Subject: rope-hung facade washer, about 50 a year

Hello,

We are a small firm that builds cleaning equipment to order for single facade contractors. They want people off ropes and cradles. Please design a rope-hung facade washer with one powered, horizontal brush, together with its hoist and roof rigging.

It must travel 75 m (25 floors), rise at 12 m/min or faster under full load, and clean a strip at least 900 mm wide. Panes may lie up to 50 mm behind the frames. The brush should turn at up to 60 rpm both ways and survive 14 N m when it catches on a sill. The washer should stay on the glass over the whole drop, in a light breeze too.

Purified water comes from a pump on the ground (15 bar, 3 L/min at most) through a 9.5 mm hose with a G3/8 connection. The hose hangs from the washer; allow 15 kg for it. No mains voltage may go down the facade: the washer runs on 12 V, to suit our chargers, at about 110 W for 4 hours. Its electrics must be IP65. The roof has a 115 or 230 V, 10 A socket.

Parapets have flat tops, are 300 to 380 mm thick and stand at least 500 mm above the roof. There is an anchor for a safety lanyard. One person moves the rigging sideways by hand. An operator on the ground runs the job, but anyone at the washer or on the roof must be able to stop everything.

The washer has to land on the pavement, stand by itself and pass a 900 mm door when packed. Two people lift it, so 60 kg is the limit for the washer, and we want 105 kg for the whole set.

Our cost, built and tested, should stay under €8,500. We can't pay for much tooling at this volume.

Regards

## Design

**What hangs on the rope**

I estimate the washer at 48 kg dry and 53 kg wet. A full 75 m hose holds 5.3 kg of water and brings the total to the 15 kg allowed. The rope adds 7 kg. Taken together, although full hose and full rope never coincide, that is 75 kg × 9.81 = 740 N.

The other cases are 14 N m at the brush and a landing. On the ground the rear wheels carry about 85 N, so I take just over four times that, 350 N.

**Hoist on the roof, clamped to the parapet**

A climbing hoist on the washer would need no roof winch. Its motor and gearbox alone weigh 18.5 kg, which makes 66 kg with the washer, over the two-person limit. The hoist goes on the roof.

A weighted roof arm would overhang the thickest parapet by about 0.5 m. With a 1 m tail and threefold safety it needs 740 × 3 × 0.5 / 1.0 = 1,110 N, or 113 kg of ballast. That is more than the whole set may weigh.

So a trolley grips the parapet. Two rows of rollers run on the coping, 50 and 250 mm from the facade, and two pairs bear on its sides. The slider for the inner pair moves from 287 to 394 mm of parapet thickness by an M12 hand screw. A second screw presses a rubber pad on the wall for parking, opposite the outer rollers. The trolley weighs about 72 kg, so the front rollers carry (740 + 706) / 2 = 723 N each on average at work, half their 150 kg rating. The off-centre motor puts somewhat more on the right one.

**Seventy-five metres on a narrow drum**

One layer of 5 mm rope on a 170 mm barrel would need 136 turns, 680 mm of width and a rope guide. I use a barrel 50 mm wide with eleven layers. From the sheave, 886 mm away, the rope then strays only 1.5 degrees, and no guide is needed. Flanges of 310 mm stand 15 mm above the full coil. A ring 3 mm outside them keeps a slack rope in.

At the full coil the drum needs 740 N × 0.1375 m = 102 N m. A 0.37 kW six-pole motor through a 35:1 planetary gearbox gives 121 N m rated, 181 N m peak. The brake holds 8 × 35 = 280 N m. The speed is lowest on the bare barrel: 920 / 35 × 2π × 0.0875 = 14 m/min.

Stalled there, it pulls 181 / 0.0875 = 2.07 kN. The M10 eye bolt is rated for 230 kg (2.26 kN), the shackle for 250 kg and the rope breaks at 16 kN. A load pin in the sheave blocks hoisting over 925 N and lowering under 150 N. A ring weight on the rope trips the upper limit, and a cam switch on the drum shaft covers the lower and final upper limits.

**Keeping the brush on the glass**

A fan could press the washer on. For 12 N, a 250 mm fan needs about 120 W even in theory, which would double the battery. Instead the rope leans: it leaves the sheave 118 mm from the wall and meets the washer at 322 mm. Under 10 m of rope this gives roughly 600 × 205 / 10,000 = 12 N. Under 75 m only 1.5 N is left.

The brush must therefore be limp. Stiff bristles would push the washer off. I choose 169 foam discs, 6 mm thick, with fingers 3 mm wide; I estimate 2 to 3 N to lay the whole brush back to the tyres. The finger tips run at 186 mm radius with the axis 110 mm from the glass, so they reach 76 mm past the tyres.

Soft balloon tyres, 220 by 105 mm, carry the head. The upper pair turns freely on the brush journals. The right one stands further out to clear the gearmotor.

**Driving the brush**

A 12 V, 100 W worm gearmotor sits directly on the right journal. It gives 60 rpm, 10 N m rated and 14 N m peak. A torque arm 100 mm long takes 14 / 0.1 = 140 N to a post on the end plate through a polyurethane bush. The 20 mm journals run in self-aligning flanged bearings, which forgive a welded frame. Only the right bearing locates the brush, so the frame's length may vary. A 4 kg steel half-ring at the idle end levels the gearmotor's weight.

**A boom that is leg, ballast and battery case**

The head alone would topple after landing. A boom puts two more wheels 1,295 mm from the wall plane. The centre of mass, about 323 mm out, then lies between the axles and under the middle one of five trim holes at the lifting eye.

A fixed boom makes the washer 1,480 mm deep, so it would have to be turned on its side for the door. This one folds up by 80 degrees once a quick pin frees its strut, leaving 794 mm. The same pin holds it folded.

At landing, the 40 × 60 × 3 mm tube bends most at the strut: 350 N × 711 mm / 9,130 mm³ = 27 MPa. The strut carries 350 × 885 / 178 = 1.7 kN.

Four hours at 110 W take 440 Wh. A 12 V, 40 Ah pack holds 480 Wh. As a 759 mm stick it fits inside the boom, where its 2.9 kg also serves as ballast.

**Water, leads and stops**

Water enters under the mast through a valve and quick coupling. An 8 mm tube leads it to a spray bar on the shroud with five 0.5 L/min nozzles. At full height the pump needs about 7.4 bar for the lift, 3 for the nozzles and 0.6 for friction: 11 bar.

The battery lead has a loop for the fold. The motor lead is clipped along the lower rail. A control cable down the facade would add weight and could snag, so washer and winch talk by radio. Each runs only while it hears the other, so a stop button on either stops both. A keyed button to bring in a washer with a flat battery would defeat this: pressing the washer's stop silences its radio just the same, so the key could run the hoist against it. Instead the driver board stops the brush with 5% of the charge left. Those 24 Wh feed radio and relay, about 1 W, on the way in.

A blown fuse or dead radio would still strand the washer. The hoist's brake therefore has a sprung hand release, and a loose crank fits the motor's rear shaft end through the fan cowl, for use with the mains unplugged. It takes 102 N m / 35, only about 3 N m.

**Making fifty a year**

Frames are sawn tube and laser-cut plate, welded in jigs. The washer's frame is aluminium for the 60 kg limit. The trolley is still mild steel, for the cost aim; the 105 kg aim means that this has to change. Hubs and journals are turned; the control box is milled. Only the foam, at 8,450 discs a year, earns a cutting die. Wheels, bearings, drives and switches are bought.

**Assembly and service**

The discs are stacked on the core between two hubs. The brush then slides into open slots in the end plates from the wall side, and the bearings go on from outside. It comes out the same way. The battery slides out at the boom's tip behind one thumb screw. The hose is uncoupled before landing.

**Check against the brief**

The model that follows doesn't have these changes, which still need design work: the fan with its pack, a larger brush battery, a slower touchdown or stronger lower wheels, stronger front rollers or a lower torque limit, and a lighter trolley, rope and drum. All have to be made before release.

- Travel: met, 75 m with four turns left on the drum. The brush axis stops 1.1 m below the coping, so the top of the facade needs hand work. Nobody may lean over the parapet for it: it takes a tethered, angled pole brush, and a lanyard too short to let its user over the edge, on a roof anchor apart from the trolley's. The brief names only one anchor, so each roof must be checked for a second.
- Rising speed: met, 14 m/min at the slowest against 12.
- Strip: met, 1,014 mm against 900.
- Set-back panes: met with the tyres on the glass, 76 mm against 50. With the tyres 20 mm off the glass it is 56 mm, so only the last 6 mm of the fingers reach a pane 50 mm deep; the fan has to close that gap.
- Brush: 60 rpm both ways is met; 14 N m is just the gearmotor's peak, so survival isn't shown: its maker has to confirm repeated catches, or a stronger gearbox is needed.
- Staying on the glass: missed on long drops. Beyond about 40 m the tyres may stand 20 mm off, and a breeze can lift the head sooner. Long drops need calm air. To hold on in a light breeze the washer needs a fan after all; its thrust has to be worked out, and it costs battery and mass.
- Water: met, 2.5 L/min and 11 bar of the pump's 3 and 15, through a 9.5 mm hose and G3/8 threads. Whether the quick coupling can carry the hose's 15 kg is open; its maker must confirm it, or the hose needs a strop to the mast.
- Four hours: not shown for the brush. Nominal capacity gives 480 − 24 = 456 against 440 Wh, under 4% to spare for cold and ageing, so a larger pack has to be worked out. With the fan it is missed. Even 12 N takes another 120 W × 4 h = 480 Wh, past the 110 W asked and the room in the boom. The fan needs a pack of its own at the idle end, where it can replace part of the steel half-ring.
- IP65 and the linked stops: to be tested. The washer's own stop can't halt the crank; letting go of the brake's lever does. With the mains unplugged the load pin and both limit switches are dead too. Someone on the ground must therefore watch the washer and stay on the phone to the crank's user, who lets go of the lever as soon as the crank turns stiff or goes slack. The crank turns above the coping, so its user wears the same short lanyard as for the pole brush.
- Roof socket: the inverter takes either voltage, but its current at 115 V and full load has yet to be worked out; if it passes 10 A, the hoist must run slower on the full coil.
- Parapets: met, 287 to 394 mm thick against 300 to 380; the parking pad reaches 410 mm below the coping, of at least 500. An M16 eye at the arm's end takes the lanyard.
- Moving the rigging by hand: to be tested. It has two handles, and rollers on every face that it touches.
- No mains on the facade: met, the washer runs on its own 12 V battery.
- Operator on the ground: served by a radio remote; its range over the full height is to be tested.
- Landing and standing: standing is met, with (471 − 85) / 2 = 193 N on each lower wheel, which is rated for 35 kg (343 N). Landing isn't: the fourfold load taken for the boom would put 772 N on each, so a slower touchdown or stronger wheels must be worked out, then tested.
- Door: met, 794 mm deep against 900, and 1,166 mm high when folded and carried level.
- Washer mass: met by estimate, 48 kg, which leaves 12 kg for the fan, its pack, the larger brush battery and any stronger wheels.
- Whole set: missed, about 120 kg against 105, mostly through the steel trolley. Its frame has to become aluminium, at a higher price, but that alone falls short: the 23 kg of steel in its tubes, bars and cheeks would lose 23 × (1 − 2.7 / 7.85) = 15 kg at equal sections, and welded aluminium needs thicker ones. A thinner rope on a smaller drum has to save more; whether all this makes up for the 15 kg and the washer's added mass on top has yet to be worked out.
- Cost: not costed. Stock sections, bought drives and a single die serve it. A priced parts list with building and testing, all these changes included, has to come in under €8,500 before release.

One more weak spot: if the load pin fails and the hoist stalls, the front rollers see about 1.4 kN each on average. The off-centre motor adds roughly 80 N to the right one, which brings it right up to its 1.47 kN rating. The trolley needs stronger front rollers, or the inverter a lower torque limit.

design.py (build123d, millimetres) builds the pieces and their assembly, and ends with product, the parts list, where each made piece names the folder of its shop programs. Its other words: bodies: what moves as one, the first standing still; joins: how the copies of a body hold; joints: a tree, each at 0 in the pose drawn; stops: copies that meet at the end of a range; couples: gears, screws, belts and cables; cables: drawn only; order: each copy with the way it comes from, and how far; show: about six seconds of the product at work; stands: false if it is held, hung or bolted down; mounted: what a wall, door or bench holds; comes_out: pulls right out; carries: the load of its use; yearly: how many are made in a year; spec: the ratings, loads, sizes and flows of such a product; drives: what moves each axis; tools: tool points with their payload; unit: two parts of one bought reducer or screw. Part 1 of 5:

FILE: design.py
import math
from build123d import *

# The wall is y = 0 and the washer hangs on its -y side; x runs along the wall.

# ---- Wheels and axles
HANG = 1000  # from the ground to the lowest tyres
TYRE_R, TYRE_W, TYRE_WALL = 110, 105, 3
TYRE_CROWN, TYRE_HEEL = 44, 15  # radii of the tyre's section
RIM_R, RIM_LIP_R, RIM_W = 38, 46, 68  # bead seat
HUB_IN, HUB_OUT, HUB_BORE = 40, 50, 20.2  # the hub's ends, from the tyre's middle
END_PLAY = 0.5
AXLE_D, AXLE_END = 19.9, 63  # 20 mm wheel axle; its end, from the tyre's middle
JOURNAL_END = HUB_OUT + END_PLAY  # the turning journals end flush, under a washer
CLIP_AT, CLIP_HOLE = 55.8, 4.5  # cross hole for a DIN 11024 R-clip
LOW_X, IDLE_X, DRIVE_X, TIP_X = 620, 648.5, 711, 112  # wheel middles
HEAD_Y = -TYRE_R
LOW_Z = HANG + TYRE_R
HEAD_Z = LOW_Z + 270
STUB_THREAD, STUB_SHANK, STUB_RELIEF_D, STUB_RELIEF_L, STUB_COLLAR_D = 12, 49, 9.4, 4, 28
STUB_FLATS, STUB_FLAT_L = 24, 12  # for a spanner
COLLAR_D, COLLAR_W = 32, 14  # DIN 705 A 20
CONE_D, CONE_NOSE_D, CONE_RIM = 90, 40, 6
LEAD_IN = 0.8  # chamfer on shaft ends and bores

# ---- Brush head
SHROUD_L, SHROUD_R, SHROUD_T, SHROUD_ARC = 1100, 193, 2, 130
SHROUD_TOP, FLARE = 155, (180 - SHROUD_ARC) / 2  # upper flat; both flats open toward the wall
RAIL, WALL, CORNER = 30, 3, 2  # 6061 square tube
RAIL_R = SHROUD_R + SHROUD_T + RAIL / 2
UPPER_SCREWS, LOWER_SCREWS, LEAD_CLIPS = (-480, -165, 165, 480), (-500, -340, -165, 165, 340, 500), (165, 340)
PLATE_T, PLATE_R, PLATE_BACK, PLATE_SLOT, WELD_LAND = 8, 197, 45, 36, 5
PLATE_IN = SHROUD_L / 2 + 2
PLATE_OUT = PLATE_IN + PLATE_T
LEG_W, LEG_D, LEG_END = 30, 25, 18
APRON_W, APRON_T, GUARD_W, GUARD_T, STRIP_W, STRIP_T = 160, 1.5, 60, 2, 25, 2  # a sheet apron carries the short rubber lip
GUARD_AT, GUARD_SCREWS = APRON_W - STRIP_W / 2, range(-525, 526, 175)
WEIGHT_T, WEIGHT_R, WEIGHT_BORE_R, WEIGHT_BOLT_R, WEIGHT_BOLT_ANGLES = 12, 180, 75, 120, (130, 230)  # levels the washer against its gearmotor
CLEAR = {3: 3.4, 4: 4.5, 5: 5.5, 6: 6.6, 8: 9, 10: 11, 12: 14.5}  # ISO 273 clearance holes

# ---- Brush
BRUSH_R, FINGERS, FINGER_ROOT_R, FINGER_W = 186, 16, 62, 3  # limp fingers: 2 to 3 N lays the whole brush back to the tyres
DISCS, DISC_T = 169, 6  # face to face, so that they wipe the whole width
DEPTH_DISC_D, DEPTH_DISC_T, DEPTH_DISC_R = 200, 10, 3  # 10 off the glass; meets it when the tyres drop into a recess
STACK = DISCS * DISC_T
CORE_D, CORE_WALL, CORE_L, CORE_PLAY = 100, 3, STACK + 2 * DEPTH_DISC_T, 0.3
KEYWAYS, KEYWAY_W, KEYWAY_FLOOR = 3, 12, 45  # car-wash core: three keyways at 120 degrees
PORT_R, PORT_BOSS, PORT_CORE, PORT_DEPTH = 36, 13, 5, 18  # M6 screw ports
FLANGE_D, FLANGE_T, PILOT_D, PILOT_L = 115, 8, 58.6, 42
BORE, JOURNAL_D, SHOULDER_D = 20, 19.97, 26  # H7 bore; seat of a UCFL204 unit
JOURNAL_X = CORE_L / 2 + FLANGE_T
JOURNAL_IN, JOURNAL_TAP = FLANGE_T + PILOT_L - 0.5, 22
KEY, DRUM_KEY = (6, 6, 32), (8, 7, 40)  # DIN 6885 A
KEY_FLOOR, KEY_ROOF, DRUM_KEY_FLOOR, DRUM_KEY_ROOF = 6.5, 12.8, 11, 18.3
HUB_KEY_AT = -25

# ---- Brush drive
GEAR_X, GEAR_W, GEAR_R, GEAR_QUILL_D, GEAR_QUILL_OUT = 596, 52, 39, 30, 2.5
GEAR_RATIO, WORM_OFFSET, WORM_D, GEAR_PCD = 40, 32, 14, 62
MOTOR_D, MOTOR_FROM, MOTOR_CAP, MOTOR_TO, MOTOR_GLAND, MOTOR_ANGLE = 57, 55, 165, 185, 12, 250
ARM_T, ARM_R, ARM_ANGLE, ARM_EYE_D, ARM_HOLE = 3, 100, 115, 36, 34
POST_D, POST_L, POST_PIN_D, POST_PIN_L, POST_TAP = 20, 26, 12, 17, 16
BUFFER_D, BUFFER_L, BUFFER_NECK = 26, 16, 20

# ---- Mast, boom and strut
FOOT, FOOT_WALL, FOOT_Z = 40, 4, LOW_Z + 52  # foot, mast and boom share their underside
FOOT_LAP = 22  # the foot is notched round the lower rail and reaches so far under it
TIE_H, TIE_Z, VENT = 25, HEAD_Z + 190, 4
MAST, MAST_L, MAST_Y = 45, 500, -337.5
HINGE_BOLTS, LIFT_BOLTS = (20, 60), (440, 475)  # up the mast
MAST_CLIPS = (300, 160)
CHEEK_T, CHEEK_EDGE = 4, 15
CRUSH_SEAT, CRUSH_D, CRUSH_BORE, CRUSH_AT = 12, 11.9, 8.5, (HINGE_BOLTS[1], *LIFT_BOLTS)  # sleeves take the bolts' clamping force
EYE_Z, EYE_PITCH, EYE_HOLES, EYE_FIRST, EYE_IN_USE = FOOT_Z + 535, 22.5, 5, 60, 2  # trim holes; the middle one is over the centre of mass
EYE_Y = MAST_Y + EYE_FIRST - EYE_IN_USE * EYE_PITCH
BLOCK_W, BLOCK_D, BLOCK_UP, BLOCK_TAP = 40, 30, 42, 20
SLEEVE_D, SLEEVE_BORE = 15.95, 10.5
BUSH_SEAT, BUSH_D, BUSH_L, BUSH_BORE, BUSH_FLANGE_D, BUSH_FLANGE_T = 20, 20.08, 10, 16.2, 28, 2  # its flange is trapped by the cheek
BOOM_W, BOOM_H, BOOM_L, BOOM_TAIL, BOOM_FOLD = 40, 60, 860, 38, 80
HINGE_Y, BOOM_Z = MAST_Y - MAST / 2 - 50, FOOT_Z + BOOM_H / 2
CATCH_UP = BOOM_H / 2 + SLEEVE_D / 2  # one sleeve stops the boom both level and folded
CATCH_BACK = CATCH_UP * math.tan(math.radians(BOOM_FOLD / 2))
STOW_AT = 55  # along the folded boom, where the quick pin goes through the hinge cheeks in front of it
STAND_W, STAND_ROOT, STAND_Z = 26, 35, HANG + 45  # the hinge cheeks end in feet below the water plug
TIP_OUT, TIP_DOWN, TIP_PLATE_T, TIP_PLATE_L, TIP_EDGE = 885, 45, 5, 60, 22  # boom axle, from the hinge
STRUT, STRUT_L, STRUT_ANGLE, PIN_HOLE = 30, 400, 60, 10.3
LUG_T, LUG_H, LUG_BASE, LUG_R, LUG_X = 4, 24, 50, 14, 15.7
PIN_Y = MAST_Y - MAST / 2 - LUG_H
STRUT_Y = PIN_Y - STRUT_L * math.cos(math.radians(STRUT_ANGLE))
STRUT_Z = BOOM_Z + BOOM_H / 2 + LUG_H
PIN_Z = STRUT_Z + STRUT_L * math.sin(math.radians(STRUT_ANGLE))

# ---- Battery in the boom
PACK_W, PACK_H, PACK_L, PACK_NOSE = 33, 53, 759, 14
PACK_DROP = (BOOM_H - PACK_H) / 2 - WALL  # pack and dock both lie on the boom's floor
NOSE_D, NOSE_UP, NOSE_PLAY, NOSE_LEAD_IN = 23, 8, 0.2, 1.5  # off centre, so the pack goes in one way only
NOSE_RING, NOSE_CORD, NOSE_GROOVE, NOSE_RING_AT = 20, 2, 2.7, 6  # an O-ring 20 x 2 keeps the poles dry
TAIL_PLUG_T, TAIL_PLUG_PLAY, DRAIN_D, DRAINS = 8, 0.15, 6, (-18, 100, 830)  # the bay is shut toward the brush, and drains
GRIP_AT, GRIP_L, GRIP_SLOT = 8, 14, 16  # the tab that the pack is drawn out by, and its room in the cap
DOCK_AT, DOCK_L, DOCK_SCREW_X = 60, 25, 10
POLE_D, POLE_PITCH, POLE_IN = 4, 10, 8
RELIEF_AT = 25
CAP_T, CAP_PLUG, CAP_PLAY, CAP_TAP = 6, 15, 0.3, 12
CAP_W = BOOM_W - 2  # the flange passes between the coated axle plates

# ---- Control box
BOX_W, BOX_L, BOX_H, BOX_R, BOX_Y = 110, 120, 38, 5, -225
BOX_WALL, BOX_TOP, BOX_INNER_R = 6, 3, 13
BOX_BOLTS = (0, -40)
LID_T, LID_SCREWS, LID_TAP = 3, (99, 109), 11
GASKET_T, GASKET_SET, LIP = 3, 2, 1.5  # EPDM sponge, free and squeezed; the lid seats on the lip
BOARD_W, BOARD_L, BOARD_T, BOARD_Y, BOARD_SCREWS = 92, 72, 1.6, 13, (66, 52)
BOSS_D, BOSS_H, BOSS_TAP, BOARD_HOLE = 8, 9, 6, 3.2
ISOLATOR_AT, ISOLATOR_HOLE, TOP_GLAND_AT, TOP_GLAND_HOLE = (38, -38), 6.2, (-36, -38), 16.3
GAP_PAD, GAP_PADS = (15, 15, 10), ((-20, 23), (-20, -7))  # take the bridge's heat from the board to the box
GLAND_Z, FRONT_GLAND_X, SIDE_GLAND_Y, GLAND_D, GLAND_PITCH, GLAND_H = -22, 34, 15, 16, 1.5, 21  # M16 x 1.5
AERIAL_X, AERIAL_D, AERIAL_PITCH = -15, 8, 0.75
LEAD_D = 8
SOCKETS = {"battery": (-19.5, -23), "motor": (-16, 8), "stop": (40, -14), "isolator": (23, -30), "aerial": (40, 8.5)}  # on the board

# ---- Water
G38, G14, G_PITCH, G38_CORE, G14_CORE = 16.662, 13.157, 1.337, 15, 11.8  # ISO 228 G3/8 and G1/4
INLET_H, INLET_SPIGOT, INLET_SPIGOT_L, INLET_R = 34, 38.6, 34, 3
INLET_PORT_Z, INLET_TAP, INLET_DRILL = 21, 10.5, 26
SEAL_T, VALVE_L, VALVE_MALE = 2.03, 43, 9
COUPLING_L, HOSE_FROM, HOSE_BORE, HOSE_D = 65, 45, 9.5, 15
HOSE_GUARD_D, HOSE_GUARD_FROM, HOSE_GUARD_L = 25, 38, 147
BAR, BAR_WALL, BAR_R, BAR_L, BAR_AT = 22, 2, 3, 1066, 140  # spray bar on the upper flat
NOZZLES, NOZZLE_PITCH, NOZZLE_FEED, NOZZLE_HOLE = 5, 203, 8, 14.5  # the 120 degree fans meet 12 inside the finger tips
NOZZLE_BOSS_D, NOZZLE_BOSS_L, NOZZLE_TAP = 18, 16, 10
NOZZLE_ORIFICE = 0.7  # meters the spray
NOZZLE_HEX_H, NOZZLE_H, NOZZLE_TIP_H, NOZZLE_FLANGE_T, NOZZLE_CAP_TAP = 6, 15, 9, 2, 7  # body, and the tip that its cap locks once aimed
END_BOSS_D, END_BOSS_L, END_BOSS_TAP = 30, 20, 13
END_BOSS_BORE = 15.25  # G3/8 core in stainless, bored to ease the tap
BAR_UP = SHROUD_R + SHROUD_T + NOZZLE_BOSS_L + BAR / 2
NOZZLE_XS = [(i - (NOZZLES - 1) / 2) * NOZZLE_PITCH for i in range(NOZZLES)]
TUBE_CLIP_R, TUBE_CLIP_ANGLES = 157, (205, 150)

# ---- Parapet trolley
ROOF_Z, PARAPET = HANG + 3900, 300  # it can be set to parapets 290 to 390 thick
TUBE, TUBE_WALL, TUBE_R = 50, 3, 6  # S235 square tube
ROLLER_R, ROLLER_W, ROLLER_X = 62.5, 40, 250
FRONT_ROW, REAR_ROW = 50, 250  # rollers on the coping, each side of the trolley's centre of mass
BEAM_W, BEAM_T, BEAM_L = 40, 12, 540
HANDLE_D, HANDLE_WALL, HANDLE_X, HANDLE_L = 25, 2, 190, REAR_ROW - FRONT_ROW - ROLLER_W - 2 * BEAM_T
ARM_Z = ROOF_Z + ROLLER_R + BEAM_W / 2 + TUBE / 2
OUTER_Y, INNER_Y = -ROLLER_R, PARAPET + ROLLER_R
ARM_FROM, ARM_TO, ARM_CAP_T = OUTER_Y + TUBE / 2, 505, 12
OUTER_LEG_L, OUTER_LEG_UP, INNER_LEG_L = 420, 970, 190  # the outer leg goes on above the arm and carries the sheave
SLIDER, SLIDER_WALL, SLIDER_R, SLIDER_L = 60, 4, 8, 120
SCREW_D, SCREW_PITCH, SCREW_L, SCREW_DROP, SCREW_PLAY = 12, 1.75, 240, 55, 0.3  # draws the slider's rollers up to the parapet
NUT_BAR, NUT_BLOCK_Y = 30, 275
PAD_DROP = OUTER_LEG_L + TUBE / 2 + ROLLER_W / 2 - INNER_LEG_L - SLIDER / 2  # the parking pad presses right opposite the outer rollers
SHEAVE_PITCH_R, SHEAVE_R, SHEAVE_RIM, SHEAVE_HUB_D, SHEAVE_GROOVE_R, SHEAVE_FLANK = 55, 62, 46, 45, 3, 20
SHEAVE_UP, SHEAVE_LAP = 80, 60  # its axis above the leg's end; its cheeks' lap on the leg
SHEAVE_CHEEK_T, SHEAVE_CHEEK_W, SHEAVE_PIN_HOLE, SHEAVE_BORE = 5, 30, 16.3, 21.92
SHEAVE_BUSH = (16, 22, 16)
KEEPER_D, KEEPER_HOLE, KEEPER_GAP, KEEPER_ANGLES = 12, 12.3, 1.5, (35, 145)  # keep a slack rope in the groove
LOAD_PIN_D, LOAD_PIN_L, LOAD_HEAD_D, LOAD_HEAD_L, LOAD_FLAG_T, LOAD_FLAG_AT = 15.97, 64, 26, 36, 4, 30
LIMIT_Z, LIMIT_Y, LIMIT_X, LIMIT_SCREWS, LIMIT_DEPTH = ROOF_Z - 280, OUTER_Y - 24, -14, (25, 55), 32
LIMIT_SWING, LIMIT_REACH, LIMIT_EYE, LIMIT_GLAND = 25, 60, 5, (-19, 0, 70)
BOB_D, BOB_BORE, BOB_L, BOB_EYE, BOB_Z = 36, 14, 50, (22, 0, 42), ROOF_Z - 600  # the switch's weight rides on the rope, 400 before anything meets
ARM_CLIPS, LEG_CLIPS = (20, 220), (800, 300)

# ---- Winch
ROPE_D, ROPE_LAYERS, ROPE_STOP_D, ROPE_STOP_L = 5, 11, 12, 10
DRUM_Y, DRUM_Z = 160, ARM_Z + 192.5  # so far under the sheave that the rope's fleet angle is 1.5 degrees
BARREL_D, BARREL_WALL, BARREL_L, DRUM_FLANGE_D, DRUM_FLANGE_T = 170, 5, 50, 310, 6
COIL_R = BARREL_D / 2 + ROPE_LAYERS * ROPE_D
ROPE_HOLE, ROPE_HOLE_R, KEYHOLE_D, KEYHOLE_L = 6.5, 96, 14, 16  # the rope's end stop goes through the keyhole and hooks behind its slot
DRUM_HOLE_D, DRUM_HOLE_R, DRUM_HOLES = 38, 50, 5
DRUM_GUARD_R, DRUM_GUARD_T, DRUM_GUARD_L = DRUM_FLANGE_D / 2 + 3, 2, 99  # too close to the flanges for the rope to pass
WINDOW_AT, WINDOW_ARC, WINDOW_W = 140, 36, 56  # where the rope leaves the guard
SHAFT_D, SHAFT_SEAT_D, SHAFT_SEAT_L, SHAFT_BODY, SHAFT_JOURNAL_L = 40, 29.97, 55, 45, 30.5
SHAFT_TAIL_D, SHAFT_TAIL_L, SHAFT_FLAT, SHAFT_FLAT_L = 11.95, 18, 4.45, 15  # drives the turns switch
SPREADER, SPREADER_L, SPREADER_TAP, SUPPORT_T, SUPPORT_EDGE, SUPPORT_R = 25, 100, 22, 6, 18, 168
SPREADERS = ((-115, -155), (110, -155), (135, 135))  # round the drum's axis
SUPPORT_OUT = SPREADER_L / 2 + SUPPORT_T
REDUCER_RATIO, REDUCER_D, REDUCER_L, REDUCER_PILOT_D, REDUCER_PILOT_L, REDUCER_PCD = 35, 140, 180, 90, 5, 115
B14_D, B14_PCD, B14_SPIGOT, B14_T = 120, 100, 80, 10  # IEC 80 B14 flange
INVERTER, INVERTER_AT, INVERTER_SCREWS = (120, 160, 100), (215, 80), (90, 130)
RESISTOR, RESISTOR_AT, RESISTOR_SCREWS, RESISTOR_FOOT = (125, 60, 30), (15, 118), 150, (165, 60, 2)
TURNS_BOX, TURNS_LEG_L, TURNS_SCREWS = 64, 36, 96
SMALL_GLAND = 12  # height of the glands on the switches
EARTH_AT = (90, -95)  # the trolley's earth stud, on bare metal

# ---- Rope end
EYE_BOLT = {10: (45, 25, 17, 8), 16: (63, 35, 27, 12)}  # DIN 580: ring outside and inside, shank, collar
RING_OUT, RING_IN = EYE_BOLT[10][:2]
SHACKLE_WIRE, SHACKLE_R, SHACKLE_L = 6, 9.5, 22
THIMBLE_R, THIMBLE_WIRE, THIMBLE_L, THIMBLE_TAPER, FERRULE_L = 11.5, 7, 34, 12, 22
TRIP_D, TRIP_L = 20, 8  # collar that lifts the limit switch
SHACKLE_Z = EYE_Z + BLOCK_UP + (RING_OUT + RING_IN - SHACKLE_WIRE) / 2
THIMBLE_Z = SHACKLE_Z + SHACKLE_L + SHACKLE_R - (SHACKLE_WIRE + THIMBLE_WIRE) / 2 + THIMBLE_R
FERRULE_TOP = THIMBLE_Z + THIMBLE_L + FERRULE_L + TRIP_L

# ---- Fasteners: across flats or head diameter, height
HEX = {6: (10, 4), 8: (13, 5.3), 10: (16, 6.4)}  # ISO 4017
CAP_HEAD = {3: (5.5, 3, 2.5), 5: (8.5, 5, 4), 6: (10, 6, 5), 8: (13, 8, 6)}  # ISO 4762, with the key
BUTTON_HEAD = {4: (7.6, 2.2, 2.5), 5: (9.5, 2.75, 3), 6: (10.5, 3.3, 4), 8: (14, 4.4, 5)}  # ISO 7380, with the key
LOCK_NUT = {5: (8, 4.7, 6.2), 6: (10, 5.2, 7), 8: (13, 6.8, 9.2), 10: (16, 8.4, 11.4), 12: (18, 10.8, 14.4)}  # ISO 7040
WASHER = {5: (5.3, 10, 1), 6: (6.4, 12, 1.6), 8: (8.4, 16, 1.6), 10: (10.5, 20, 2), 12: (13, 24, 2.5), 20: (21, 37, 3)}  # ISO 7089
PENNY, STOP_WASHER = (8.4, 30, 1.5), (17.5, 56, 5)
THIN_NUT, GLAND_NUT = (12, 18, 6), (16, 19, 2.8)  # thread, across flats, height
SHOULDER = {10: (8, 13, 3, 16, 7, 5), 12: (10, 16, 3, 18, 8, 6)}  # ISO 7379: thread, its length and neck, head, its height, key

# ---- UCFL204 bearing unit
UNIT_A = 113  # length of the flange
UNIT_W = 60  # width of the flange
UNIT_E = 90  # bolt spacing
UNIT_HOLE = 12  # bolt hole
UNIT_G = 12  # flange thickness
UNIT_HUB = 25.5  # height of the housing
UNIT_I = 15  # height of the bearing's middle
UNIT_BORE = 20  # shaft diameter
UNIT_SEAT = 47  # ball seat of the insert
UNIT_B = 31  # inner ring's length
UNIT_SHORT = 12.7  # inner ring from the middle to its short end
UNIT_BO = 17  # insert's outer ring width
UNIT_RIM = 28.2  # inner ring's outside
UNIT_GRUB = 6  # two grub screws, 120 degrees apart
UNIT_KEY = 3  # hexagon key for them
UNIT_END = 4.8  # grub screws from the long end

# ---- Ball lock pin
LOCK_D = 10  # pin diameter
LOCK_GRIP = 60  # grip length, shoulder to balls; it spans the hinge cheeks too
LOCK_TIP = 9.6  # length past the grip
LOCK_BALL = 3.8  # ball diameter
LOCK_OVER = 12  # across the balls, locked
LOCK_SHOULDER = 14  # shoulder diameter
LOCK_ST = 2.5  # shoulder thickness
LOCK_HL = 40  # handle length
LOCK_HW = 15  # handle width
LOCK_HH = 15  # handle height
LOCK_BUTTON = 8  # button diameter
LOCK_TRAVEL = 3  # button travel

# ---- Stop button, in the open on top of the shroud
STOP_AT = (-110, 85)  # on the upper flat
STOP_BOX = (84, 40, 30)  # housing
STOP_SCREWS = 65  # pitch of its two M5 inserts
STOP_D = 16  # the button's body
STOP_COLLAR = 20  # collar diameter
STOP_COLLAR_H = 5  # collar height
STOP_HEAD = 30  # mushroom head diameter
STOP_HEAD_H = 14  # head height
STOP_RISE = 27  # head's top above the housing
STOP_TRAVEL = 4  # travel to the latch

# ---- Star knob, DIN 6336
KNOB_D = 63  # diameter over the lobes
KNOB_H = 42  # height
KNOB_HUB = 20  # hub diameter
KNOB_HUB_H = 21  # hub's face to the lobes' underside
KNOB_INSERT = 16  # diameter of the steel moulded in
KNOB_BORE = 22  # thread depth of the bush

# ---- Parking pad: a swivel foot
PAD_STUD = 100  # length of thread above the hexagon
PAD_D = 80  # base diameter
PAD_H = 32  # from the rubber's face to the hexagon's top
PAD_RIM = 5.2  # height of the base's rim
PAD_AF = 17  # hexagon, across flats
PAD_HEX = 7  # height of the hexagon
PAD_BALL = 16  # ball diameter
PAD_BALL_AT = -17  # its middle
PAD_RUBBER = 4  # thickness of the rubber

# ---- Isolator switch
TOGGLE_D = 6  # bush thread, major diameter
TOGGLE_BUSH = 9  # bush length above the case
TOGGLE_L = 13.2  # case length, along the lever's swing
TOGGLE_W = 7.9  # case width
TOGGLE_H = 9.7  # case depth behind the panel, without terminals
TOGGLE_LEVER = 10.5  # lever length above the bush
TOGGLE_TIP = 3  # lever diameter at the tip
TOGGLE_REST = -12.5
TOGGLE_TX = [-4.7, 0]  # terminals along x
TOGGLE_TERM_W = 2  # terminal width
TOGGLE_TERM_T = 0.8  # terminal thickness
TOGGLE_TERM_L = 4.2  # terminal length
TOGGLE_NUT = 8  # nut across flats
TOGGLE_NUT_H = 2  # nut height

# ---- Push-in fitting
FITTING_TUBE = 8  # tube outside diameter
FITTING_D = 16.66  # thread diameter, major
FITTING_PITCH = 1.337  # thread pitch
FITTING_LT = 8  # thread length
FITTING_HEX = 20  # width across flats
FITTING_HEX_H = 6  # height of the hexagon
FITTING_BODY = 13.8  # body diameter
FITTING_H = 18.5  # height of the body over the seat
FITTING_COLLAR = 2.5  # height of the release collar over the body
FITTING_INSERT = 18.5  # depth that the tube goes in, from the collar's top
FITTING_ORIFICE = 6.0  # narrowest bore

# ---- Push-in elbow
ELBOW_TUBE = 8  # tube outside diameter
ELBOW_D = 16.66  # thread diameter, major
ELBOW_PITCH = 1.337  # thread pitch
ELBOW_LT = 8  # thread length
ELBOW_HEX = 20  # width across flats
ELBOW_HEX_H = 6  # height of the hexagon
ELBOW_BODY = 15  # body diameter
ELBOW_AXIS_H = 16.0  # height of the tube's axis over the seat
ELBOW_REACH = 23.5  # from the thread's axis to the collar's end
ELBOW_COLLAR = 2.5  # height of the release collar over the body
ELBOW_INSERT = 18.5  # depth that the tube goes in, from the collar's end
ELBOW_ORIFICE = 5.6  # narrowest bore

# ---- P-clip
P_CLIP_D = 8  # diameter of the cable, pipe or hose that it holds
P_CLIP_W = 12  # width of the steel band
P_CLIP_T = 0.8  # thickness of the band
P_CLIP_LINER = 1.5  # thickness of the rubber under the band
P_CLIP_BEND = 1.5  # inner radius of the upper leg's bend
P_CLIP_HOLE = 5.3  # screw hole
P_CLIP_HX = 12.5  # from the bundle's axis to the screw
P_CLIP_END = 18.5  # from the bundle's axis to the legs' end
P_CLIP_RUN = 4.7  # straight rubber on the lower leg
P_CLIP_ARC = 281  # how far the rubber goes round the loop
P_CLIP_WIDE = 14.4  # width over the rubber

# ---- Strain relief
RELIEF_HOLE = 14  # panel hole, diameter
RELIEF_FLATS = 12.6  # panel hole, across its two flats
RELIEF_PANEL = 3  # thickest panel; the thinnest is 0.8
RELIEF_HEAD = 17  # head, largest width
RELIEF_HEAD_T = 7.2  # head stands out from the panel
RELIEF_LENGTH = 18  # length in all
RELIEF_CORD_W = 8  # cord width
RELIEF_CORD_H = 8  # cord height; equal to the width if round

# ---- Blind rivet nut M5
RIVNUT_HOLE, RIVNUT_BODY, RIVNUT_L = 7, 6.9, 13  # hole in the tube, body, whole length
RIVNUT_HEAD, RIVNUT_HT = 10, 1  # head and its thickness
RIVNUT_TL, RIVNUT_NECK = 5.5, 5.6  # threaded length, bore of the neck that folds

# ---- Ring terminal
TAG_HOLE = 5.3  # hole in the ring
TAG_B = 9.5  # ring's outer diameter
TAG_T = 0.8  # ring thickness
TAG_F = 7.3  # from the stud's axis to the sleeve
TAG_H = 10.5  # sleeve length
TAG_BARREL = 4.0  # barrel's outer diameter
TAG_BARRELL = 4.8  # barrel length
TAG_SLEEVE = 4.9  # sleeve diameter before crimping

UNIT_RING_AT = UNIT_I - UNIT_SHORT
CLIP_GRIP, CLIP_AXIS = 2 * P_CLIP_T + 0.2, P_CLIP_D / 2 + P_CLIP_LINER + P_CLIP_T

# ---- Frames of reference
RIGHT = Plane.YZ.location  # its z points to +x, its x to the wall
LEFT = RIGHT * Rot(180, 0, 0)
SIDES = (LEFT, RIGHT)
FLIP = Rot(180, 0, 0)
ROOFWARD = Rot(-90, 0, 0)  # its z points to +y
HEAD = Pos(0, HEAD_Y, HEAD_Z)
UPPER = HEAD * Rot(FLARE, 0, 0)  # on a shroud flat: z out from the brush, y toward the wall
LOWER = HEAD * Rot(180 - FLARE, 0, 0) * Rot(0, 0, 180)
LOW = Pos(0, HEAD_Y, LOW_Z)
GEAR = HEAD * RIGHT * Pos(0, 0, GEAR_X)
GEARCASE = GEAR * Rot(0, 0, MOTOR_ANGLE)
MAST_FOOT = Pos(0, MAST_Y, FOOT_Z)
EYE = Pos(0, EYE_Y, EYE_Z)
BOOM = Pos(0, HINGE_Y, BOOM_Z)
TIP = BOOM * Pos(0, -TIP_OUT, -TIP_DOWN)
BOX = Pos(0, BOX_Y, FOOT_Z)
BOARD = BOX * Pos(0, BOARD_Y, -BOX_TOP - BOSS_H) * Rot(0, 180, 0)
VALVE = MAST_FOOT * Pos(0, 0, -INLET_H - SEAL_T + VALVE_MALE - VALVE_L / 2) * Rot(0, 0, -90) * Rot(0, 90, 0)
VALVE_MOUTH = VALVE * RIGHT * Pos(0, 0, VALVE_L / 2)
COUPLING = VALVE_MOUTH * Pos(0, 0, SEAL_T)
SPRAY = UPPER * Pos(0, BAR_AT, BAR_UP)
ROOF_ARM = Pos(0, 0, ARM_Z)
OUTER_LEG, SLIDE = ROOF_ARM * Pos(0, OUTER_Y), ROOF_ARM * Pos(0, INNER_Y)
SHEAVE = OUTER_LEG * Pos(0, 0, OUTER_LEG_UP + SHEAVE_UP)
DRUM = Pos(0, DRUM_Y, DRUM_Z)
REDUCER = DRUM * RIGHT * Pos(0, 0, SUPPORT_OUT)
HOIST_MOTOR = REDUCER * Pos(0, 0, REDUCER_L) * Rot(0, 180, 0)
LIMIT = Pos(-TUBE / 2 - RIVNUT_HT - LIMIT_DEPTH / 2, LIMIT_Y, LIMIT_Z) * Rot(0, 0, -90)

# The leg runs from the lower rail's wall side to the axle; the foot and tie meet the rails' outer sides.
LEG_ROOT = (LOWER * Pos(0, RAIL, RAIL_R + 0.5)).position
LEG_L = (LEG_ROOT - LOW.position).length
LEG_LEAN = math.degrees(math.atan2(HEAD_Y - LEG_ROOT.Y, LEG_ROOT.Z - LOW_Z))
LEG_BEVEL = 90 - FLARE - LEG_LEAN
FOOT_ROOT = MAST_FOOT * Pos(0, MAST / 2, FOOT / 2)
FOOT_NOTCH = (LOWER * Pos(0, 0, RAIL_R + RAIL / 2)).position - FOOT_ROOT.position
FOOT_L = round(FOOT_NOTCH.Y) + FOOT_LAP
TIE_L = HEAD_Y - (TIE_Z - HEAD_Z) * math.tan(math.radians(FLARE)) - MAST_Y - MAST / 2

UP, DOWN = (Align.CENTER, Align.CENTER, Align.MIN), (Align.CENTER, Align.CENTER, Align.MAX)


def polar(r, angle):
    return r * math.cos(math.radians(angle)), r * math.sin(math.radians(angle))


def tube_section(plane, w, h, wall=WALL, r=CORNER):
    with BuildSketch(plane) as section:
        RectangleRounded(w, h, r)
        if r > wall:
            RectangleRounded(w - 2 * wall, h - 2 * wall, r - wall, mode=Mode.SUBTRACT)
        else:
            Rectangle(w - 2 * wall, h - 2 * wall, mode=Mode.SUBTRACT)
    return section.sketch


def stepped(*steps):
    """Half section of a shaft, from (diameter, from, to) for each step."""
    with BuildSketch(Plane.XZ) as section:
        for d, start, end in steps:
            with Locations((0, start)):
                Rectangle(d / 2, end - start, align=(Align.MIN, Align.MIN))
    return section.sketch


def rims(part, *heights):
    """The round edges at these heights."""
    return [edge for edge in part.edges().filter_by(GeomType.CIRCLE) if any(abs(edge.center().Z - z) < 0.001 for z in heights)]


# ======== Frame: 6061, TIG welded, blue powder coat

def rail(screws):
    with BuildPart() as tube:
        extrude(tube_section(Plane.YZ, RAIL, RAIL), amount=PLATE_IN, both=True)
        with Locations(*[(x, 0, 0) for x in screws]):
            Hole(CLEAR[5] / 2)
    return tube.part


def make_upper_rail():
    return rail(UPPER_SCREWS)


def make_lower_rail():
    return rail(LOWER_SCREWS)


def end_plate(*holes):
    """Half disc with an ear over each rail; the brush slides into its slot from the wall side."""
    ear = RAIL_R + RAIL / 2 + WELD_LAND
    with BuildPart() as plate:
        with BuildSketch() as outline:
            with Locations(Rot(0, 0, FLARE) * Pos(-WELD_LAND, 0)):
                Rectangle(RAIL + WELD_LAND, ear, align=(Align.MIN, Align.MIN))
            fillet(outline.vertices().sort_by(Axis.Y)[-2:], CORNER)
            mirror(about=Plane.XZ)
            Circle(PLATE_R)
            with Locations((PLATE_BACK, 0)):
                Rectangle(2 * PLATE_R, 4 * PLATE_R, align=(Align.MIN, Align.CENTER), mode=Mode.SUBTRACT)
            SlotCenterPoint((PLATE_BACK, 0), (0, 0), PLATE_SLOT, mode=Mode.SUBTRACT)
            fillet(outline.vertices().group_by(Axis.X)[-1], PLATE_T)
        extrude(amount=PLATE_T)
        with GridLocations(0, UNIT_E, 1, 2):
            Hole(CLEAR[10] / 2)
        for d, places in holes:
            with Locations(*places):
                Hole(d / 2)
    return plate.part


TUBE_CLIP_SCREWS = [polar(TUBE_CLIP_R, angle) for angle in TUBE_CLIP_ANGLES]
WEIGHT_BOLTS = [polar(WEIGHT_BOLT_R, angle) for angle in WEIGHT_BOLT_ANGLES]


def make_idle_plate():
    return end_plate((5, TUBE_CLIP_SCREWS), (CLEAR[8], WEIGHT_BOLTS))


def make_drive_plate():
    return end_plate((CLEAR[8], [polar(ARM_R, ARM_ANGLE)]))


def make_balance_weight():
    with BuildPart() as weight:
        with BuildSketch() as outline:
            Circle(WEIGHT_R)
            Circle(WEIGHT_BORE_R, mode=Mode.SUBTRACT)
            Rectangle(WEIGHT_R, 2 * WEIGHT_R, align=(Align.MIN, Align.CENTER), mode=Mode.SUBTRACT)
            fillet([corner for corner in outline.vertices() if abs(corner.X) < 1], WEIGHT_T)
        extrude(amount=WEIGHT_T)
        with Locations(*WEIGHT_BOLTS):
            Hole(8 / 2)  # M8
    return weight.part


def make_leg():
    with BuildPart() as leg:
        with Locations((0, 0, -LEG_END)):
            Box(LEG_W, LEG_D, LEG_END + LEG_L + LEG_D, align=UP)
        split(bisect_by=Plane(Pos(0, 0, LEG_L) * Rot(LEG_BEVEL, 0, 0)), keep=Keep.BOTTOM)
        with Locations(RIGHT):
            Hole(STUB_THREAD / 2)  # M12
    return leg.part


def make_foot():
    with BuildPart() as foot:
        extrude(tube_section(Plane.XZ, FOOT, FOOT, FOOT_WALL), amount=-FOOT_L)
        with Locations(Pos(FOOT_NOTCH) * Rot(-FLARE, 0, 0)):
            Box(FOOT, FOOT, 2 * FOOT, align=(Align.CENTER, Align.MIN, Align.MIN), mode=Mode.SUBTRACT)
        with Locations(*[(0, BOX_Y + y - MAST_Y - MAST / 2, 0) for y in BOX_BOLTS]):
            Hole(CLEAR[5] / 2)
    return foot.part


def make_tie():
    with BuildPart() as tie:
        extrude(tube_section(Plane.XZ, FOOT, TIE_H), amount=-TIE_L - TIE_H)
        split(bisect_by=Plane(Pos(0, TIE_L, 0) * Rot(-90 + FLARE, 0, 0)), keep=Keep.BOTTOM)
        with Locations(Pos(0, TIE_L / 2, -TIE_H / 2) * FLIP):
            Hole(VENT / 2, WALL)  # weld vent and drain
    return tie.part


def make_mast():
    with BuildPart() as mast:
        extrude(tube_section(Plane.XY, MAST, MAST), amount=MAST_L)
        with Locations(Pos(0, 0, HINGE_BOLTS[0]) * RIGHT):
            Hole(CLEAR[8] / 2)
        with Locations(*[Pos(0, 0, z) * RIGHT for z in CRUSH_AT]):
            Hole(CRUSH_SEAT / 2)
        with Locations(*[Pos(-MAST / 2, 0, z) * LEFT for z in MAST_CLIPS]):
            Hole(RIVNUT_HOLE / 2, MAST / 2)
    return mast.part


def make_strut_lug():
    with BuildPart() as lug:
        with BuildSketch() as outline:
            Polygon((-LUG_BASE / 2, -LUG_H), (LUG_BASE / 2, -LUG_H), (LUG_R - 2, LUG_R), (2 - LUG_R, LUG_R), align=None)
            fillet(outline.vertices().group_by(Axis.Y)[-1], LUG_R)
        extrude(amount=LUG_T)
        Hole(PIN_HOLE / 2)
    return lug.part


STOW_HOLE = Vector(-STOW_AT, -(BOOM_H + SLEEVE_BORE) / 2).rotate(Axis.Z, -BOOM_FOLD)


def make_hinge_cheek():
    """Drawn round the boom's hinge."""
    mast, low = MAST_Y - HINGE_Y, FOOT_Z - BOOM_Z
    back, front, sole = mast + MAST / 2 - WELD_LAND, STOW_HOLE.X - CHEEK_EDGE, STAND_Z - BOOM_Z
    with BuildPart() as cheek:
        with BuildSketch() as outline:
            Polygon((-STAND_W / 2, sole), (STAND_W / 2, sole), (STAND_ROOT, low + WELD_LAND), (back, low + WELD_LAND), (back, CATCH_UP + CHEEK_EDGE),
                    (front, STOW_HOLE.Y + CHEEK_EDGE), (front, STOW_HOLE.Y - CHEEK_EDGE), (-TIP_EDGE, -CHEEK_EDGE), align=None)
            fillet(outline.vertices(), 10)
        extrude(amount=CHEEK_T)
        with Locations(*[(mast, low + z) for z in HINGE_BOLTS]):
            Hole(CLEAR[8] / 2)
        with Locations((0, 0), (CATCH_BACK, CATCH_UP), STOW_HOLE):
            Hole(SLEEVE_BORE / 2)
    return cheek.part


def make_lifting_cheek():
    """Drawn from the mast's foot; the row of holes trims the hanging angle."""
    row = [EYE_FIRST - i * EYE_PITCH for i in range(EYE_HOLES)]
    eye, low, half = EYE_Z - FOOT_Z, LIFT_BOLTS[0] - CHEEK_EDGE, MAST / 2 - CORNER
    with BuildPart() as cheek:
        with BuildSketch() as outline:
            Polygon((-half, low), (half, low), (row[0] + CHEEK_EDGE, eye - CHEEK_EDGE), (row[0] + CHEEK_EDGE, eye + CHEEK_EDGE),
                    (row[-1] - CHEEK_EDGE, eye + CHEEK_EDGE), (row[-1] - CHEEK_EDGE, eye - CHEEK_EDGE), (-half, LIFT_BOLTS[1]), align=None)
            fillet(outline.vertices(), 10)
        extrude(amount=CHEEK_T)
        with Locations(*[(0, z) for z in LIFT_BOLTS]):
            Hole(CLEAR[8] / 2)
        with Locations(*[(y, eye) for y in row]):
            Hole(SLEEVE_BORE / 2)
    return cheek.part


def cheek_sleeve(d, bore):
    with BuildPart() as sleeve:
        Cylinder(d / 2, MAST)
        chamfer(sleeve.edges().filter_by(GeomType.CIRCLE), LEAD_IN / 2)
        Hole(bore / 2)
    return sleeve.part


def make_pivot_sleeve():
    return cheek_sleeve(SLEEVE_D, SLEEVE_BORE)


def make_crush_sleeve():
    return cheek_sleeve(CRUSH_D, CRUSH_BORE)


def make_pivot_bush():
    with BuildPart() as bush:
        revolve(stepped((BUSH_D, -BUSH_L, 0), (BUSH_FLANGE_D, 0, BUSH_FLANGE_T)), axis=Axis.Z)
        Hole(BUSH_BORE / 2)
        chamfer(rims(bush, -BUSH_L), LEAD_IN / 2)
    return bush.part


def make_eye_block():
    with BuildPart() as block:
        with Locations((0, 0, BLOCK_UP)):
            Box(BLOCK_W, BLOCK_D, BLOCK_UP + BLOCK_D / 2, align=DOWN)
            Hole(10 / 2, BLOCK_TAP)  # M10 for the DIN 580 eye
            Hole(8.5 / 2, BLOCK_TAP + 4)
        with Locations(RIGHT):
            Hole(BUSH_SEAT / 2)
    return block.part


# ======== Boom

def make_boom():
    """Drawn from its hinge."""
    with BuildPart() as boom:
        extrude(tube_section(Plane.XZ.offset(-BOOM_TAIL), BOOM_W, BOOM_H), amount=BOOM_TAIL + BOOM_L)
        with Locations(RIGHT):
            Hole(BUSH_SEAT / 2)
        with BuildSketch(), Locations((0, -RELIEF_AT)):
            Circle(RELIEF_HOLE / 2)
            Rectangle(RELIEF_HOLE, RELIEF_FLATS, mode=Mode.INTERSECT)
        extrude(amount=-BOOM_H, mode=Mode.SUBTRACT)
        with Locations(Pos(0, -DOCK_AT - DOCK_L / 2, -BOOM_H / 2) * FLIP), GridLocations(2 * DOCK_SCREW_X, 0, 2, 1):
            Hole(CLEAR[4] / 2, WALL)
        with Locations((0, CAP_PLUG / 2 - BOOM_L, BOOM_H / 2)):
            Hole(CLEAR[5] / 2, WALL)
        with Locations(*[Pos(0, -at, -BOOM_H / 2) * FLIP for at in DRAINS]):
            Hole(DRAIN_D / 2, WALL)
    return boom.part


def make_tail_plug():
    """It shuts the boom's tail, and backs the wall that meets the stop."""
    with BuildPart() as plug:
        with BuildSketch():
            RectangleRounded(BOOM_W - 2 * (WALL + TAIL_PLUG_PLAY), BOOM_H - 2 * (WALL + TAIL_PLUG_PLAY), 1)
        extrude(amount=TAIL_PLUG_T)
    return plug.part


def make_axle_plate():
    """Drawn round the boom's axle."""
    front, top = TIP_OUT - BOOM_L + WELD_LAND, TIP_DOWN + BOOM_H / 2 - WELD_LAND
    with BuildPart() as plate:
        with BuildSketch() as outline:
            Polygon((-TIP_EDGE, -TIP_EDGE), (TIP_EDGE, -TIP_EDGE), (front + TIP_PLATE_L, top - BOOM_H + 2 * WELD_LAND),
                    (front + TIP_PLATE_L, top), (front, top), (-TIP_EDGE, TIP_EDGE / 2), align=None)
            fillet(outline.vertices(), 15)
        extrude(amount=TIP_PLATE_T)
        Hole(HUB_BORE / 2)
    return plate.part


def make_strut():
    with BuildPart() as strut:
        extrude(tube_section(Plane.XY.offset(-STRUT / 2), STRUT, STRUT), amount=STRUT_L + STRUT)
        with Locations(RIGHT, Pos(0, 0, STRUT_L) * RIGHT):
            Hole(PIN_HOLE / 2)
    return strut.part


def make_boom_axle():
    with BuildPart() as axle:
        Cylinder(AXLE_D / 2, 2 * (TIP_X + AXLE_END))
        chamfer(axle.edges().filter_by(GeomType.CIRCLE), LEAD_IN)
        with Locations(*[Pos(0, 0, s * (TIP_X + CLIP_AT)) * RIGHT for s in (-1, 1)]):
            Hole(CLIP_HOLE / 2)
    return axle.part


CONE_X = BOOM_W / 2 + TIP_PLATE_T + COLLAR_W + END_PLAY
CONE_L = TIP_X - HUB_IN - END_PLAY - CONE_X


def make_hub_cone():
    with BuildPart() as cone:
        with BuildSketch(Plane.XZ):
            Polygon((0, 0), (CONE_NOSE_D / 2, 0), (CONE_D / 2, CONE_L - CONE_RIM), (CONE_D / 2, CONE_L), (0, CONE_L), align=None)
        revolve(axis=Axis.Z)
        Hole(HUB_BORE / 2)
        chamfer(rims(cone, CONE_L), LEAD_IN)
    return cone.part


CAP_INSET = 2 * (WALL + CAP_PLAY)


def make_battery_cap():
    with BuildPart() as cap:
        with BuildSketch():
            RectangleRounded(CAP_W, BOOM_H, CORNER)
        extrude(amount=-CAP_T)
        with BuildSketch():
            RectangleRounded(BOOM_W - CAP_INSET, BOOM_H - CAP_INSET, WALL)
        extrude(amount=CAP_PLUG)
        chamfer(cap.faces().sort_by(Axis.Z)[-1].edges(), LEAD_IN)
        with Locations((0, GRIP_AT)):
            Box(BOOM_W, GRIP_SLOT, CAP_PLUG, align=UP, mode=Mode.SUBTRACT)
        with Locations(Pos(0, CAP_INSET / 2 - BOOM_H / 2, CAP_PLUG / 2) * Rot(90, 0, 0)):
            Hole(5 / 2, CAP_TAP)  # M5
            Hole(4.2 / 2, CAP_TAP + 3)
    return cap.part


# ======== Shroud

def make_shroud():
    """Drawn round the brush's axis, with its upper flat level."""
    with BuildPart() as shroud:
        with BuildSketch(Plane.YZ):
            Circle(SHROUD_R + SHROUD_T)
            Circle(SHROUD_R, mode=Mode.SUBTRACT)
            Polygon((0, 0), *[polar(2 * SHROUD_R, 90 + SHROUD_ARC * i / 2) for i in range(3)], align=None, mode=Mode.INTERSECT)
            with Locations((0, SHROUD_R)):
                Rectangle(SHROUD_TOP, SHROUD_T, align=(Align.MIN, Align.MIN))
            with Locations(Rot(0, 0, SHROUD_ARC) * Pos(0, SHROUD_R)):
                Rectangle(RAIL, SHROUD_T, align=(Align.MAX, Align.MIN))
        extrude(amount=SHROUD_L / 2, both=True)
        with Locations(*[(x, RAIL / 2, RAIL_R) for x in UPPER_SCREWS], *[Rot(SHROUD_ARC, 0, 0) * Pos(x, -RAIL / 2, RAIL_R) for x in LOWER_SCREWS]):
            Hole(CLEAR[5] / 2, RAIL)
        with Locations((*STOP_AT, RAIL_R)), GridLocations(STOP_SCREWS, 0, 2, 1):
            Hole(CLEAR[5] / 2, RAIL)
        with Locations(*[(x, BAR_AT, RAIL_R) for x in NOZZLE_XS]):
            Hole(NOZZLE_HOLE / 2, RAIL)
    return shroud.part


def strip(width, thickness, edge, screws):
    """Drawn round a row of screws, so far from one edge."""
    with BuildPart() as flat:
        with BuildSketch():
            with Locations((0, width / 2 - edge)):
                RectangleRounded(SHROUD_L, width, CORNER)
        extrude(amount=thickness)
        with Locations(*[(x, 0) for x in screws]):
            Hole(CLEAR[5] / 2)
    return flat.part


def make_apron():
    with BuildPart() as apron:
        add(strip(APRON_W, APRON_T, RAIL / 2, LOWER_SCREWS))
        with Locations(*[(x, GUARD_AT - RAIL / 2) for x in GUARD_SCREWS]):
            Hole(CLEAR[5] / 2)
    return apron.part


def make_splash_guard():
    return strip(GUARD_W, GUARD_T, STRIP_W / 2, GUARD_SCREWS)


def make_clamp_strip():
    return strip(STRIP_W, STRIP_T, STRIP_W / 2, GUARD_SCREWS)


# ======== Brush

def make_brush_core():
    with BuildPart() as core:
        with BuildSketch() as section:
            Circle(CORE_D / 2)
            Circle(CORE_D / 2 - CORE_WALL, mode=Mode.SUBTRACT)
            with PolarLocations(KEYWAY_FLOOR, KEYWAYS):
                Rectangle(2 * CORE_WALL, KEYWAY_W + 2 * CORE_WALL)
                Rectangle(KEYWAY_W, KEYWAY_W, align=(Align.MIN, Align.CENTER), mode=Mode.SUBTRACT)
            fillet([v for v in section.vertices() if math.hypot(v.X, v.Y) > CORE_D / 2 - 0.01], CORE_WALL)
            fillet([v for v in section.faces()[0].inner_wires()[0].vertices() if abs(v.Y) > 0.01], CORE_WALL / 2)
            with PolarLocations(PORT_R, KEYWAYS):
                Circle(PORT_BOSS / 2)
                Rectangle(PORT_BOSS / 2, PORT_BOSS, align=(Align.MIN, Align.CENTER))
                Circle(PORT_CORE / 2, mode=Mode.SUBTRACT)
        extrude(amount=CORE_L / 2, both=True)
        with Locations(Pos(0, 0, CORE_L / 2), FLIP * Pos(0, 0, CORE_L / 2)), PolarLocations(PORT_R, KEYWAYS):
            Hole(6 / 2, PORT_DEPTH)  # M6
    return core.part


def keyed_bore(corner=0):
    """The hole of everything that is stacked on the core."""
    with BuildSketch() as bore:
        Circle(CORE_D / 2 + CORE_PLAY)
        with PolarLocations(KEYWAY_FLOOR + CORE_PLAY, KEYWAYS):
            Rectangle(KEYWAY_W, KEYWAY_W - 2 * CORE_PLAY, align=(Align.MIN, Align.CENTER), mode=Mode.SUBTRACT)
        if corner:
            fillet([v for v in bore.vertices() if math.hypot(v.X, v.Y) > CORE_D / 2], corner)
    return bore.sketch


def finger_outline():
    finger = ((FINGER_ROOT_R, -FINGER_W / 2), (BRUSH_R, -FINGER_W / 2), (BRUSH_R, FINGER_W / 2), (FINGER_ROOT_R, FINGER_W / 2))
    return [polar(math.hypot(x, y), math.degrees(math.atan2(y, x)) + 360 * i / FINGERS) for i in range(FINGERS) for x, y in finger]


def make_finger_disc():
    with BuildPart() as disc:
        with BuildSketch():
            Polygon(*finger_outline(), align=None)
            add(keyed_bore(), mode=Mode.SUBTRACT)
        extrude(amount=DISC_T)
    return disc.part

def make_depth_disc():
    with BuildPart() as disc:
        Cylinder(DEPTH_DISC_D / 2, DEPTH_DISC_T, align=UP)
        fillet(rims(disc, DEPTH_DISC_T), DEPTH_DISC_R)
        extrude(keyed_bore(DEPTH_DISC_R), amount=DEPTH_DISC_T, mode=Mode.SUBTRACT)
    return disc.part


def make_brush_hub():
    with BuildPart() as hub:
        revolve(stepped((PILOT_D, -PILOT_L, 0), (FLANGE_D, 0, FLANGE_T)), axis=Axis.Z)
        Hole(BORE / 2)
        chamfer(rims(hub, -PILOT_L, FLANGE_T), LEAD_IN)
        Box(KEY_ROOF, KEY[0], 4 * PILOT_L, align=(Align.MIN, Align.CENTER, Align.CENTER), mode=Mode.SUBTRACT)
        with PolarLocations(PORT_R, KEYWAYS):
            Hole(CLEAR[6] / 2)
    return hub.part


def keyseat(key, floor, at):
    with BuildSketch(Plane.YZ.offset(floor)) as seat:
        with Locations((0, at)):
            SlotOverall(key[2], key[0], rotation=90)
    return seat.sketch


def journal(shoulder, wheel, keys):
    """Drawn from the hub's outer face."""
    with BuildPart() as shaft:
        revolve(stepped((JOURNAL_D, -JOURNAL_IN, 0), (SHOULDER_D, 0, shoulder), (JOURNAL_D, shoulder, wheel + JOURNAL_END)), axis=Axis.Z)
        chamfer(rims(shaft, -JOURNAL_IN, wheel + JOURNAL_END), LEAD_IN)
        with Locations(Pos(0, 0, -JOURNAL_IN) * FLIP, Pos(0, 0, wheel + JOURNAL_END)):
            Hole(8 / 2, JOURNAL_TAP)  # M8
            Hole(6.8 / 2, JOURNAL_TAP + 4)
        for at in keys:
            extrude(keyseat(KEY, KEY_FLOOR, at), amount=KEY[1], mode=Mode.SUBTRACT)
    return shaft.part


GEAR_KEY_AT = GEAR_X + GEAR_W / 2 - JOURNAL_X
DRIVE_JOURNAL = (PLATE_OUT + UNIT_RING_AT - JOURNAL_X, DRIVE_X - JOURNAL_X, (HUB_KEY_AT, GEAR_KEY_AT))
IDLE_JOURNAL = (PLATE_OUT - JOURNAL_X, IDLE_X - JOURNAL_X, (HUB_KEY_AT,))
STUB_WHEEL = LOW_X - PLATE_OUT
STUB_COLLAR_L = STUB_WHEEL - HUB_IN - END_PLAY


def make_drive_journal():
    """Its shoulder bears on the locating bearing."""
    return journal(*DRIVE_JOURNAL)


def make_idle_journal():
    """No shoulder meets its bearing, so the frame's welding tolerance is taken up here."""
    return journal(*IDLE_JOURNAL)


def make_stub_axle():
    """Drawn from the leg's outer face."""
    with BuildPart() as axle:
        revolve(stepped((STUB_THREAD, -STUB_SHANK, -STUB_RELIEF_L), (STUB_RELIEF_D, -STUB_RELIEF_L, 0), (STUB_COLLAR_D, 0, STUB_COLLAR_L),
                        (AXLE_D, STUB_COLLAR_L, STUB_WHEEL + AXLE_END)), axis=Axis.Z)
        chamfer(rims(axle, -STUB_SHANK, STUB_WHEEL + AXLE_END), LEAD_IN)
        with Locations((0, 0, STUB_COLLAR_L)), PolarLocations(STUB_FLATS / 2, 2):
            Box(STUB_COLLAR_D, STUB_COLLAR_D, STUB_FLAT_L, align=(Align.MIN, Align.CENTER, Align.MAX), mode=Mode.SUBTRACT)
        with Locations(Pos(0, 0, STUB_WHEEL + CLIP_AT) * RIGHT):
            Hole(CLIP_HOLE / 2)
    return axle.part


def make_torque_arm():
    with BuildPart() as arm:
        with BuildSketch():
            flank = math.degrees(math.acos((GEAR_R - ARM_EYE_D / 2) / ARM_R))
            with BuildLine():
                root = CenterArc((0, 0), GEAR_R, flank, 360 - 2 * flank)
                eye = CenterArc((ARM_R, 0), ARM_EYE_D / 2, -flank, 2 * flank)
                Line(root @ 0, eye @ 1)
                Line(root @ 1, eye @ 0)
            make_face()
        extrude(amount=ARM_T)
        Hole(ARM_HOLE / 2)
        with PolarLocations(GEAR_PCD / 2, 4):
            Hole(CLEAR[6] / 2)
        with Locations((ARM_R, 0)):
            Hole(BUFFER_NECK / 2)
    return arm.part


def make_torque_post():
    with BuildPart() as post:
        revolve(stepped((POST_D, 0, POST_L), (POST_PIN_D, POST_L, POST_L + POST_PIN_L)), axis=Axis.Z)
        chamfer(rims(post, 0, POST_L + POST_PIN_L), LEAD_IN)
        with Locations(FLIP):
            Hole(8 / 2, POST_TAP)  # M8
            Hole(6.8 / 2, POST_TAP + 3)
    return post.part


# ======== Water

def make_inlet_block():
    """Its spigot stands in the mast's foot; water comes in below and leaves to the left."""
    with BuildPart() as block:
        with BuildSketch():
            RectangleRounded(MAST, MAST, CORNER)
        extrude(amount=-INLET_H)
        with BuildSketch():
            RectangleRounded(INLET_SPIGOT, INLET_SPIGOT, INLET_R)
        extrude(amount=INLET_SPIGOT_L)
        chamfer(block.faces().sort_by(Axis.Z)[-1].edges(), LEAD_IN)
        with Locations(Pos(0, 0, HINGE_BOLTS[0]) * RIGHT):
            Hole(CLEAR[8] / 2)
        with Locations(Pos(0, 0, -INLET_H) * FLIP):
            Hole(G38 / 2, INLET_TAP)
            Hole(G38_CORE / 2, INLET_DRILL)
        with Locations(Pos(-MAST / 2, 0, INLET_PORT_Z - INLET_H) * LEFT):
            Hole(G38 / 2, INLET_TAP)
            Hole(G38_CORE / 2, MAST / 2)
    return block.part


def make_spray_bar():
    with BuildPart() as bar:
        extrude(tube_section(Plane.YZ, BAR, BAR, BAR_WALL, BAR_R), amount=BAR_L / 2, both=True)
        with Locations(*[Pos(x, 0, -BAR / 2) * FLIP for x in NOZZLE_XS]):
            Hole(NOZZLE_FEED / 2, BAR_WALL)
    return bar.part


def weld_boss(d, length, thread, depth, core):
    with BuildPart() as boss:
        Cylinder(d / 2, length, align=DOWN)
        chamfer(rims(boss, 0), LEAD_IN / 2)
        Hole(thread / 2, depth)
        Hole(core / 2)
    return boss.part


def make_end_boss():
    return weld_boss(END_BOSS_D, END_BOSS_L, G38, END_BOSS_TAP, END_BOSS_BORE)


def make_nozzle_boss():
    return weld_boss(NOZZLE_BOSS_D, NOZZLE_BOSS_L, G14, NOZZLE_TAP, G14_CORE)


# ======== Control box

FRONT_GLAND = Pos(FRONT_GLAND_X, -BOX_L / 2, GLAND_Z) * Rot(90, 0, 0)
SIDE_GLAND = Pos(BOX_W / 2, SIDE_GLAND_Y, GLAND_Z) * RIGHT
TOP_GLAND = Pos(TOP_GLAND_AT)
AERIAL = Pos(AERIAL_X, BOX_L / 2, GLAND_Z) * Rot(-90, 0, 0)


def box_room(offset):
    """Width, length and corner radius, so far outside the inner wall."""
    return BOX_W - 2 * (BOX_WALL - offset), BOX_L - 2 * (BOX_WALL - offset), BOX_INNER_R + offset


def make_control_box():
    """Open below; drawn from the face that is bolted under the foot."""
    with BuildPart() as box:
        with BuildSketch():
            RectangleRounded(BOX_W, BOX_L, BOX_R)
        extrude(amount=GASKET_SET - BOX_H)
        with BuildSketch():
            RectangleRounded(*box_room(LIP))
        extrude(amount=-BOX_H)
        with BuildSketch(Plane.XY.offset(-BOX_TOP)):
            RectangleRounded(*box_room(0))
        extrude(amount=-BOX_H, mode=Mode.SUBTRACT)
        with Locations(Pos(0, BOARD_Y, -BOX_TOP - BOSS_H) * FLIP), GridLocations(*BOARD_SCREWS, 2, 2):
            Cylinder(BOSS_D / 2, BOSS_H, align=DOWN)
            Hole(3 / 2, BOSS_TAP)  # M3
            Hole(2.5 / 2, BOSS_TAP + 2)
        with Locations(Pos(0, 0, -BOX_H) * FLIP), GridLocations(*LID_SCREWS, 2, 2):
            Hole(4 / 2, LID_TAP)  # M4
            Hole(3.3 / 2, LID_TAP + 2)
        for at, d in [((0, y), CLEAR[5]) for y in BOX_BOLTS] + [(TOP_GLAND_AT, TOP_GLAND_HOLE), (ISOLATOR_AT, ISOLATOR_HOLE)]:
            with Locations(at):
                Hole(d / 2, BOX_TOP)
        for seat, d in ((FRONT_GLAND, GLAND_D), (SIDE_GLAND, GLAND_D), (AERIAL, AERIAL_D)):
            with Locations(seat):
                Hole(d / 2, BOX_WALL + 1)
    return box.part


def box_face(thickness, window):
    with BuildPart() as face:
        with BuildSketch():
            RectangleRounded(BOX_W, BOX_L, BOX_R)
            if window:
                RectangleRounded(*box_room(LIP + 0.2), mode=Mode.SUBTRACT)
        extrude(amount=thickness)
        with GridLocations(*LID_SCREWS, 2, 2):
            Hole(CLEAR[4] / 2)
    return face.part


def make_box_lid():
    return box_face(LID_T, False)


def make_box_gasket():
    return box_face(GASKET_T, True)


def make_driver_board():
    with BuildPart() as board:
        with BuildSketch():
            RectangleRounded(BOARD_W, BOARD_L, BOX_R)
        extrude(amount=BOARD_T)
        with GridLocations(*BOARD_SCREWS, 2, 2):
            Hole(BOARD_HOLE / 2)
    return board.part


# ======== Parapet trolley and winch: steel, MIG welded, with aluminium side plates; blue powder coat

def make_roof_arm():
    with BuildPart() as arm:
        extrude(tube_section(Plane.XZ.offset(-ARM_TO), TUBE, TUBE, TUBE_WALL, TUBE_R), amount=ARM_TO - ARM_FROM)
        with Locations(*[Pos(-TUBE / 2, y, P_CLIP_HX / 2) * LEFT for y in ARM_CLIPS]):
            Hole(RIVNUT_HOLE / 2, TUBE / 2)
        with Locations(Pos(0, DRUM_Y, -TUBE / 2) * FLIP):
            Hole(VENT / 2, TUBE / 2)
    return arm.part
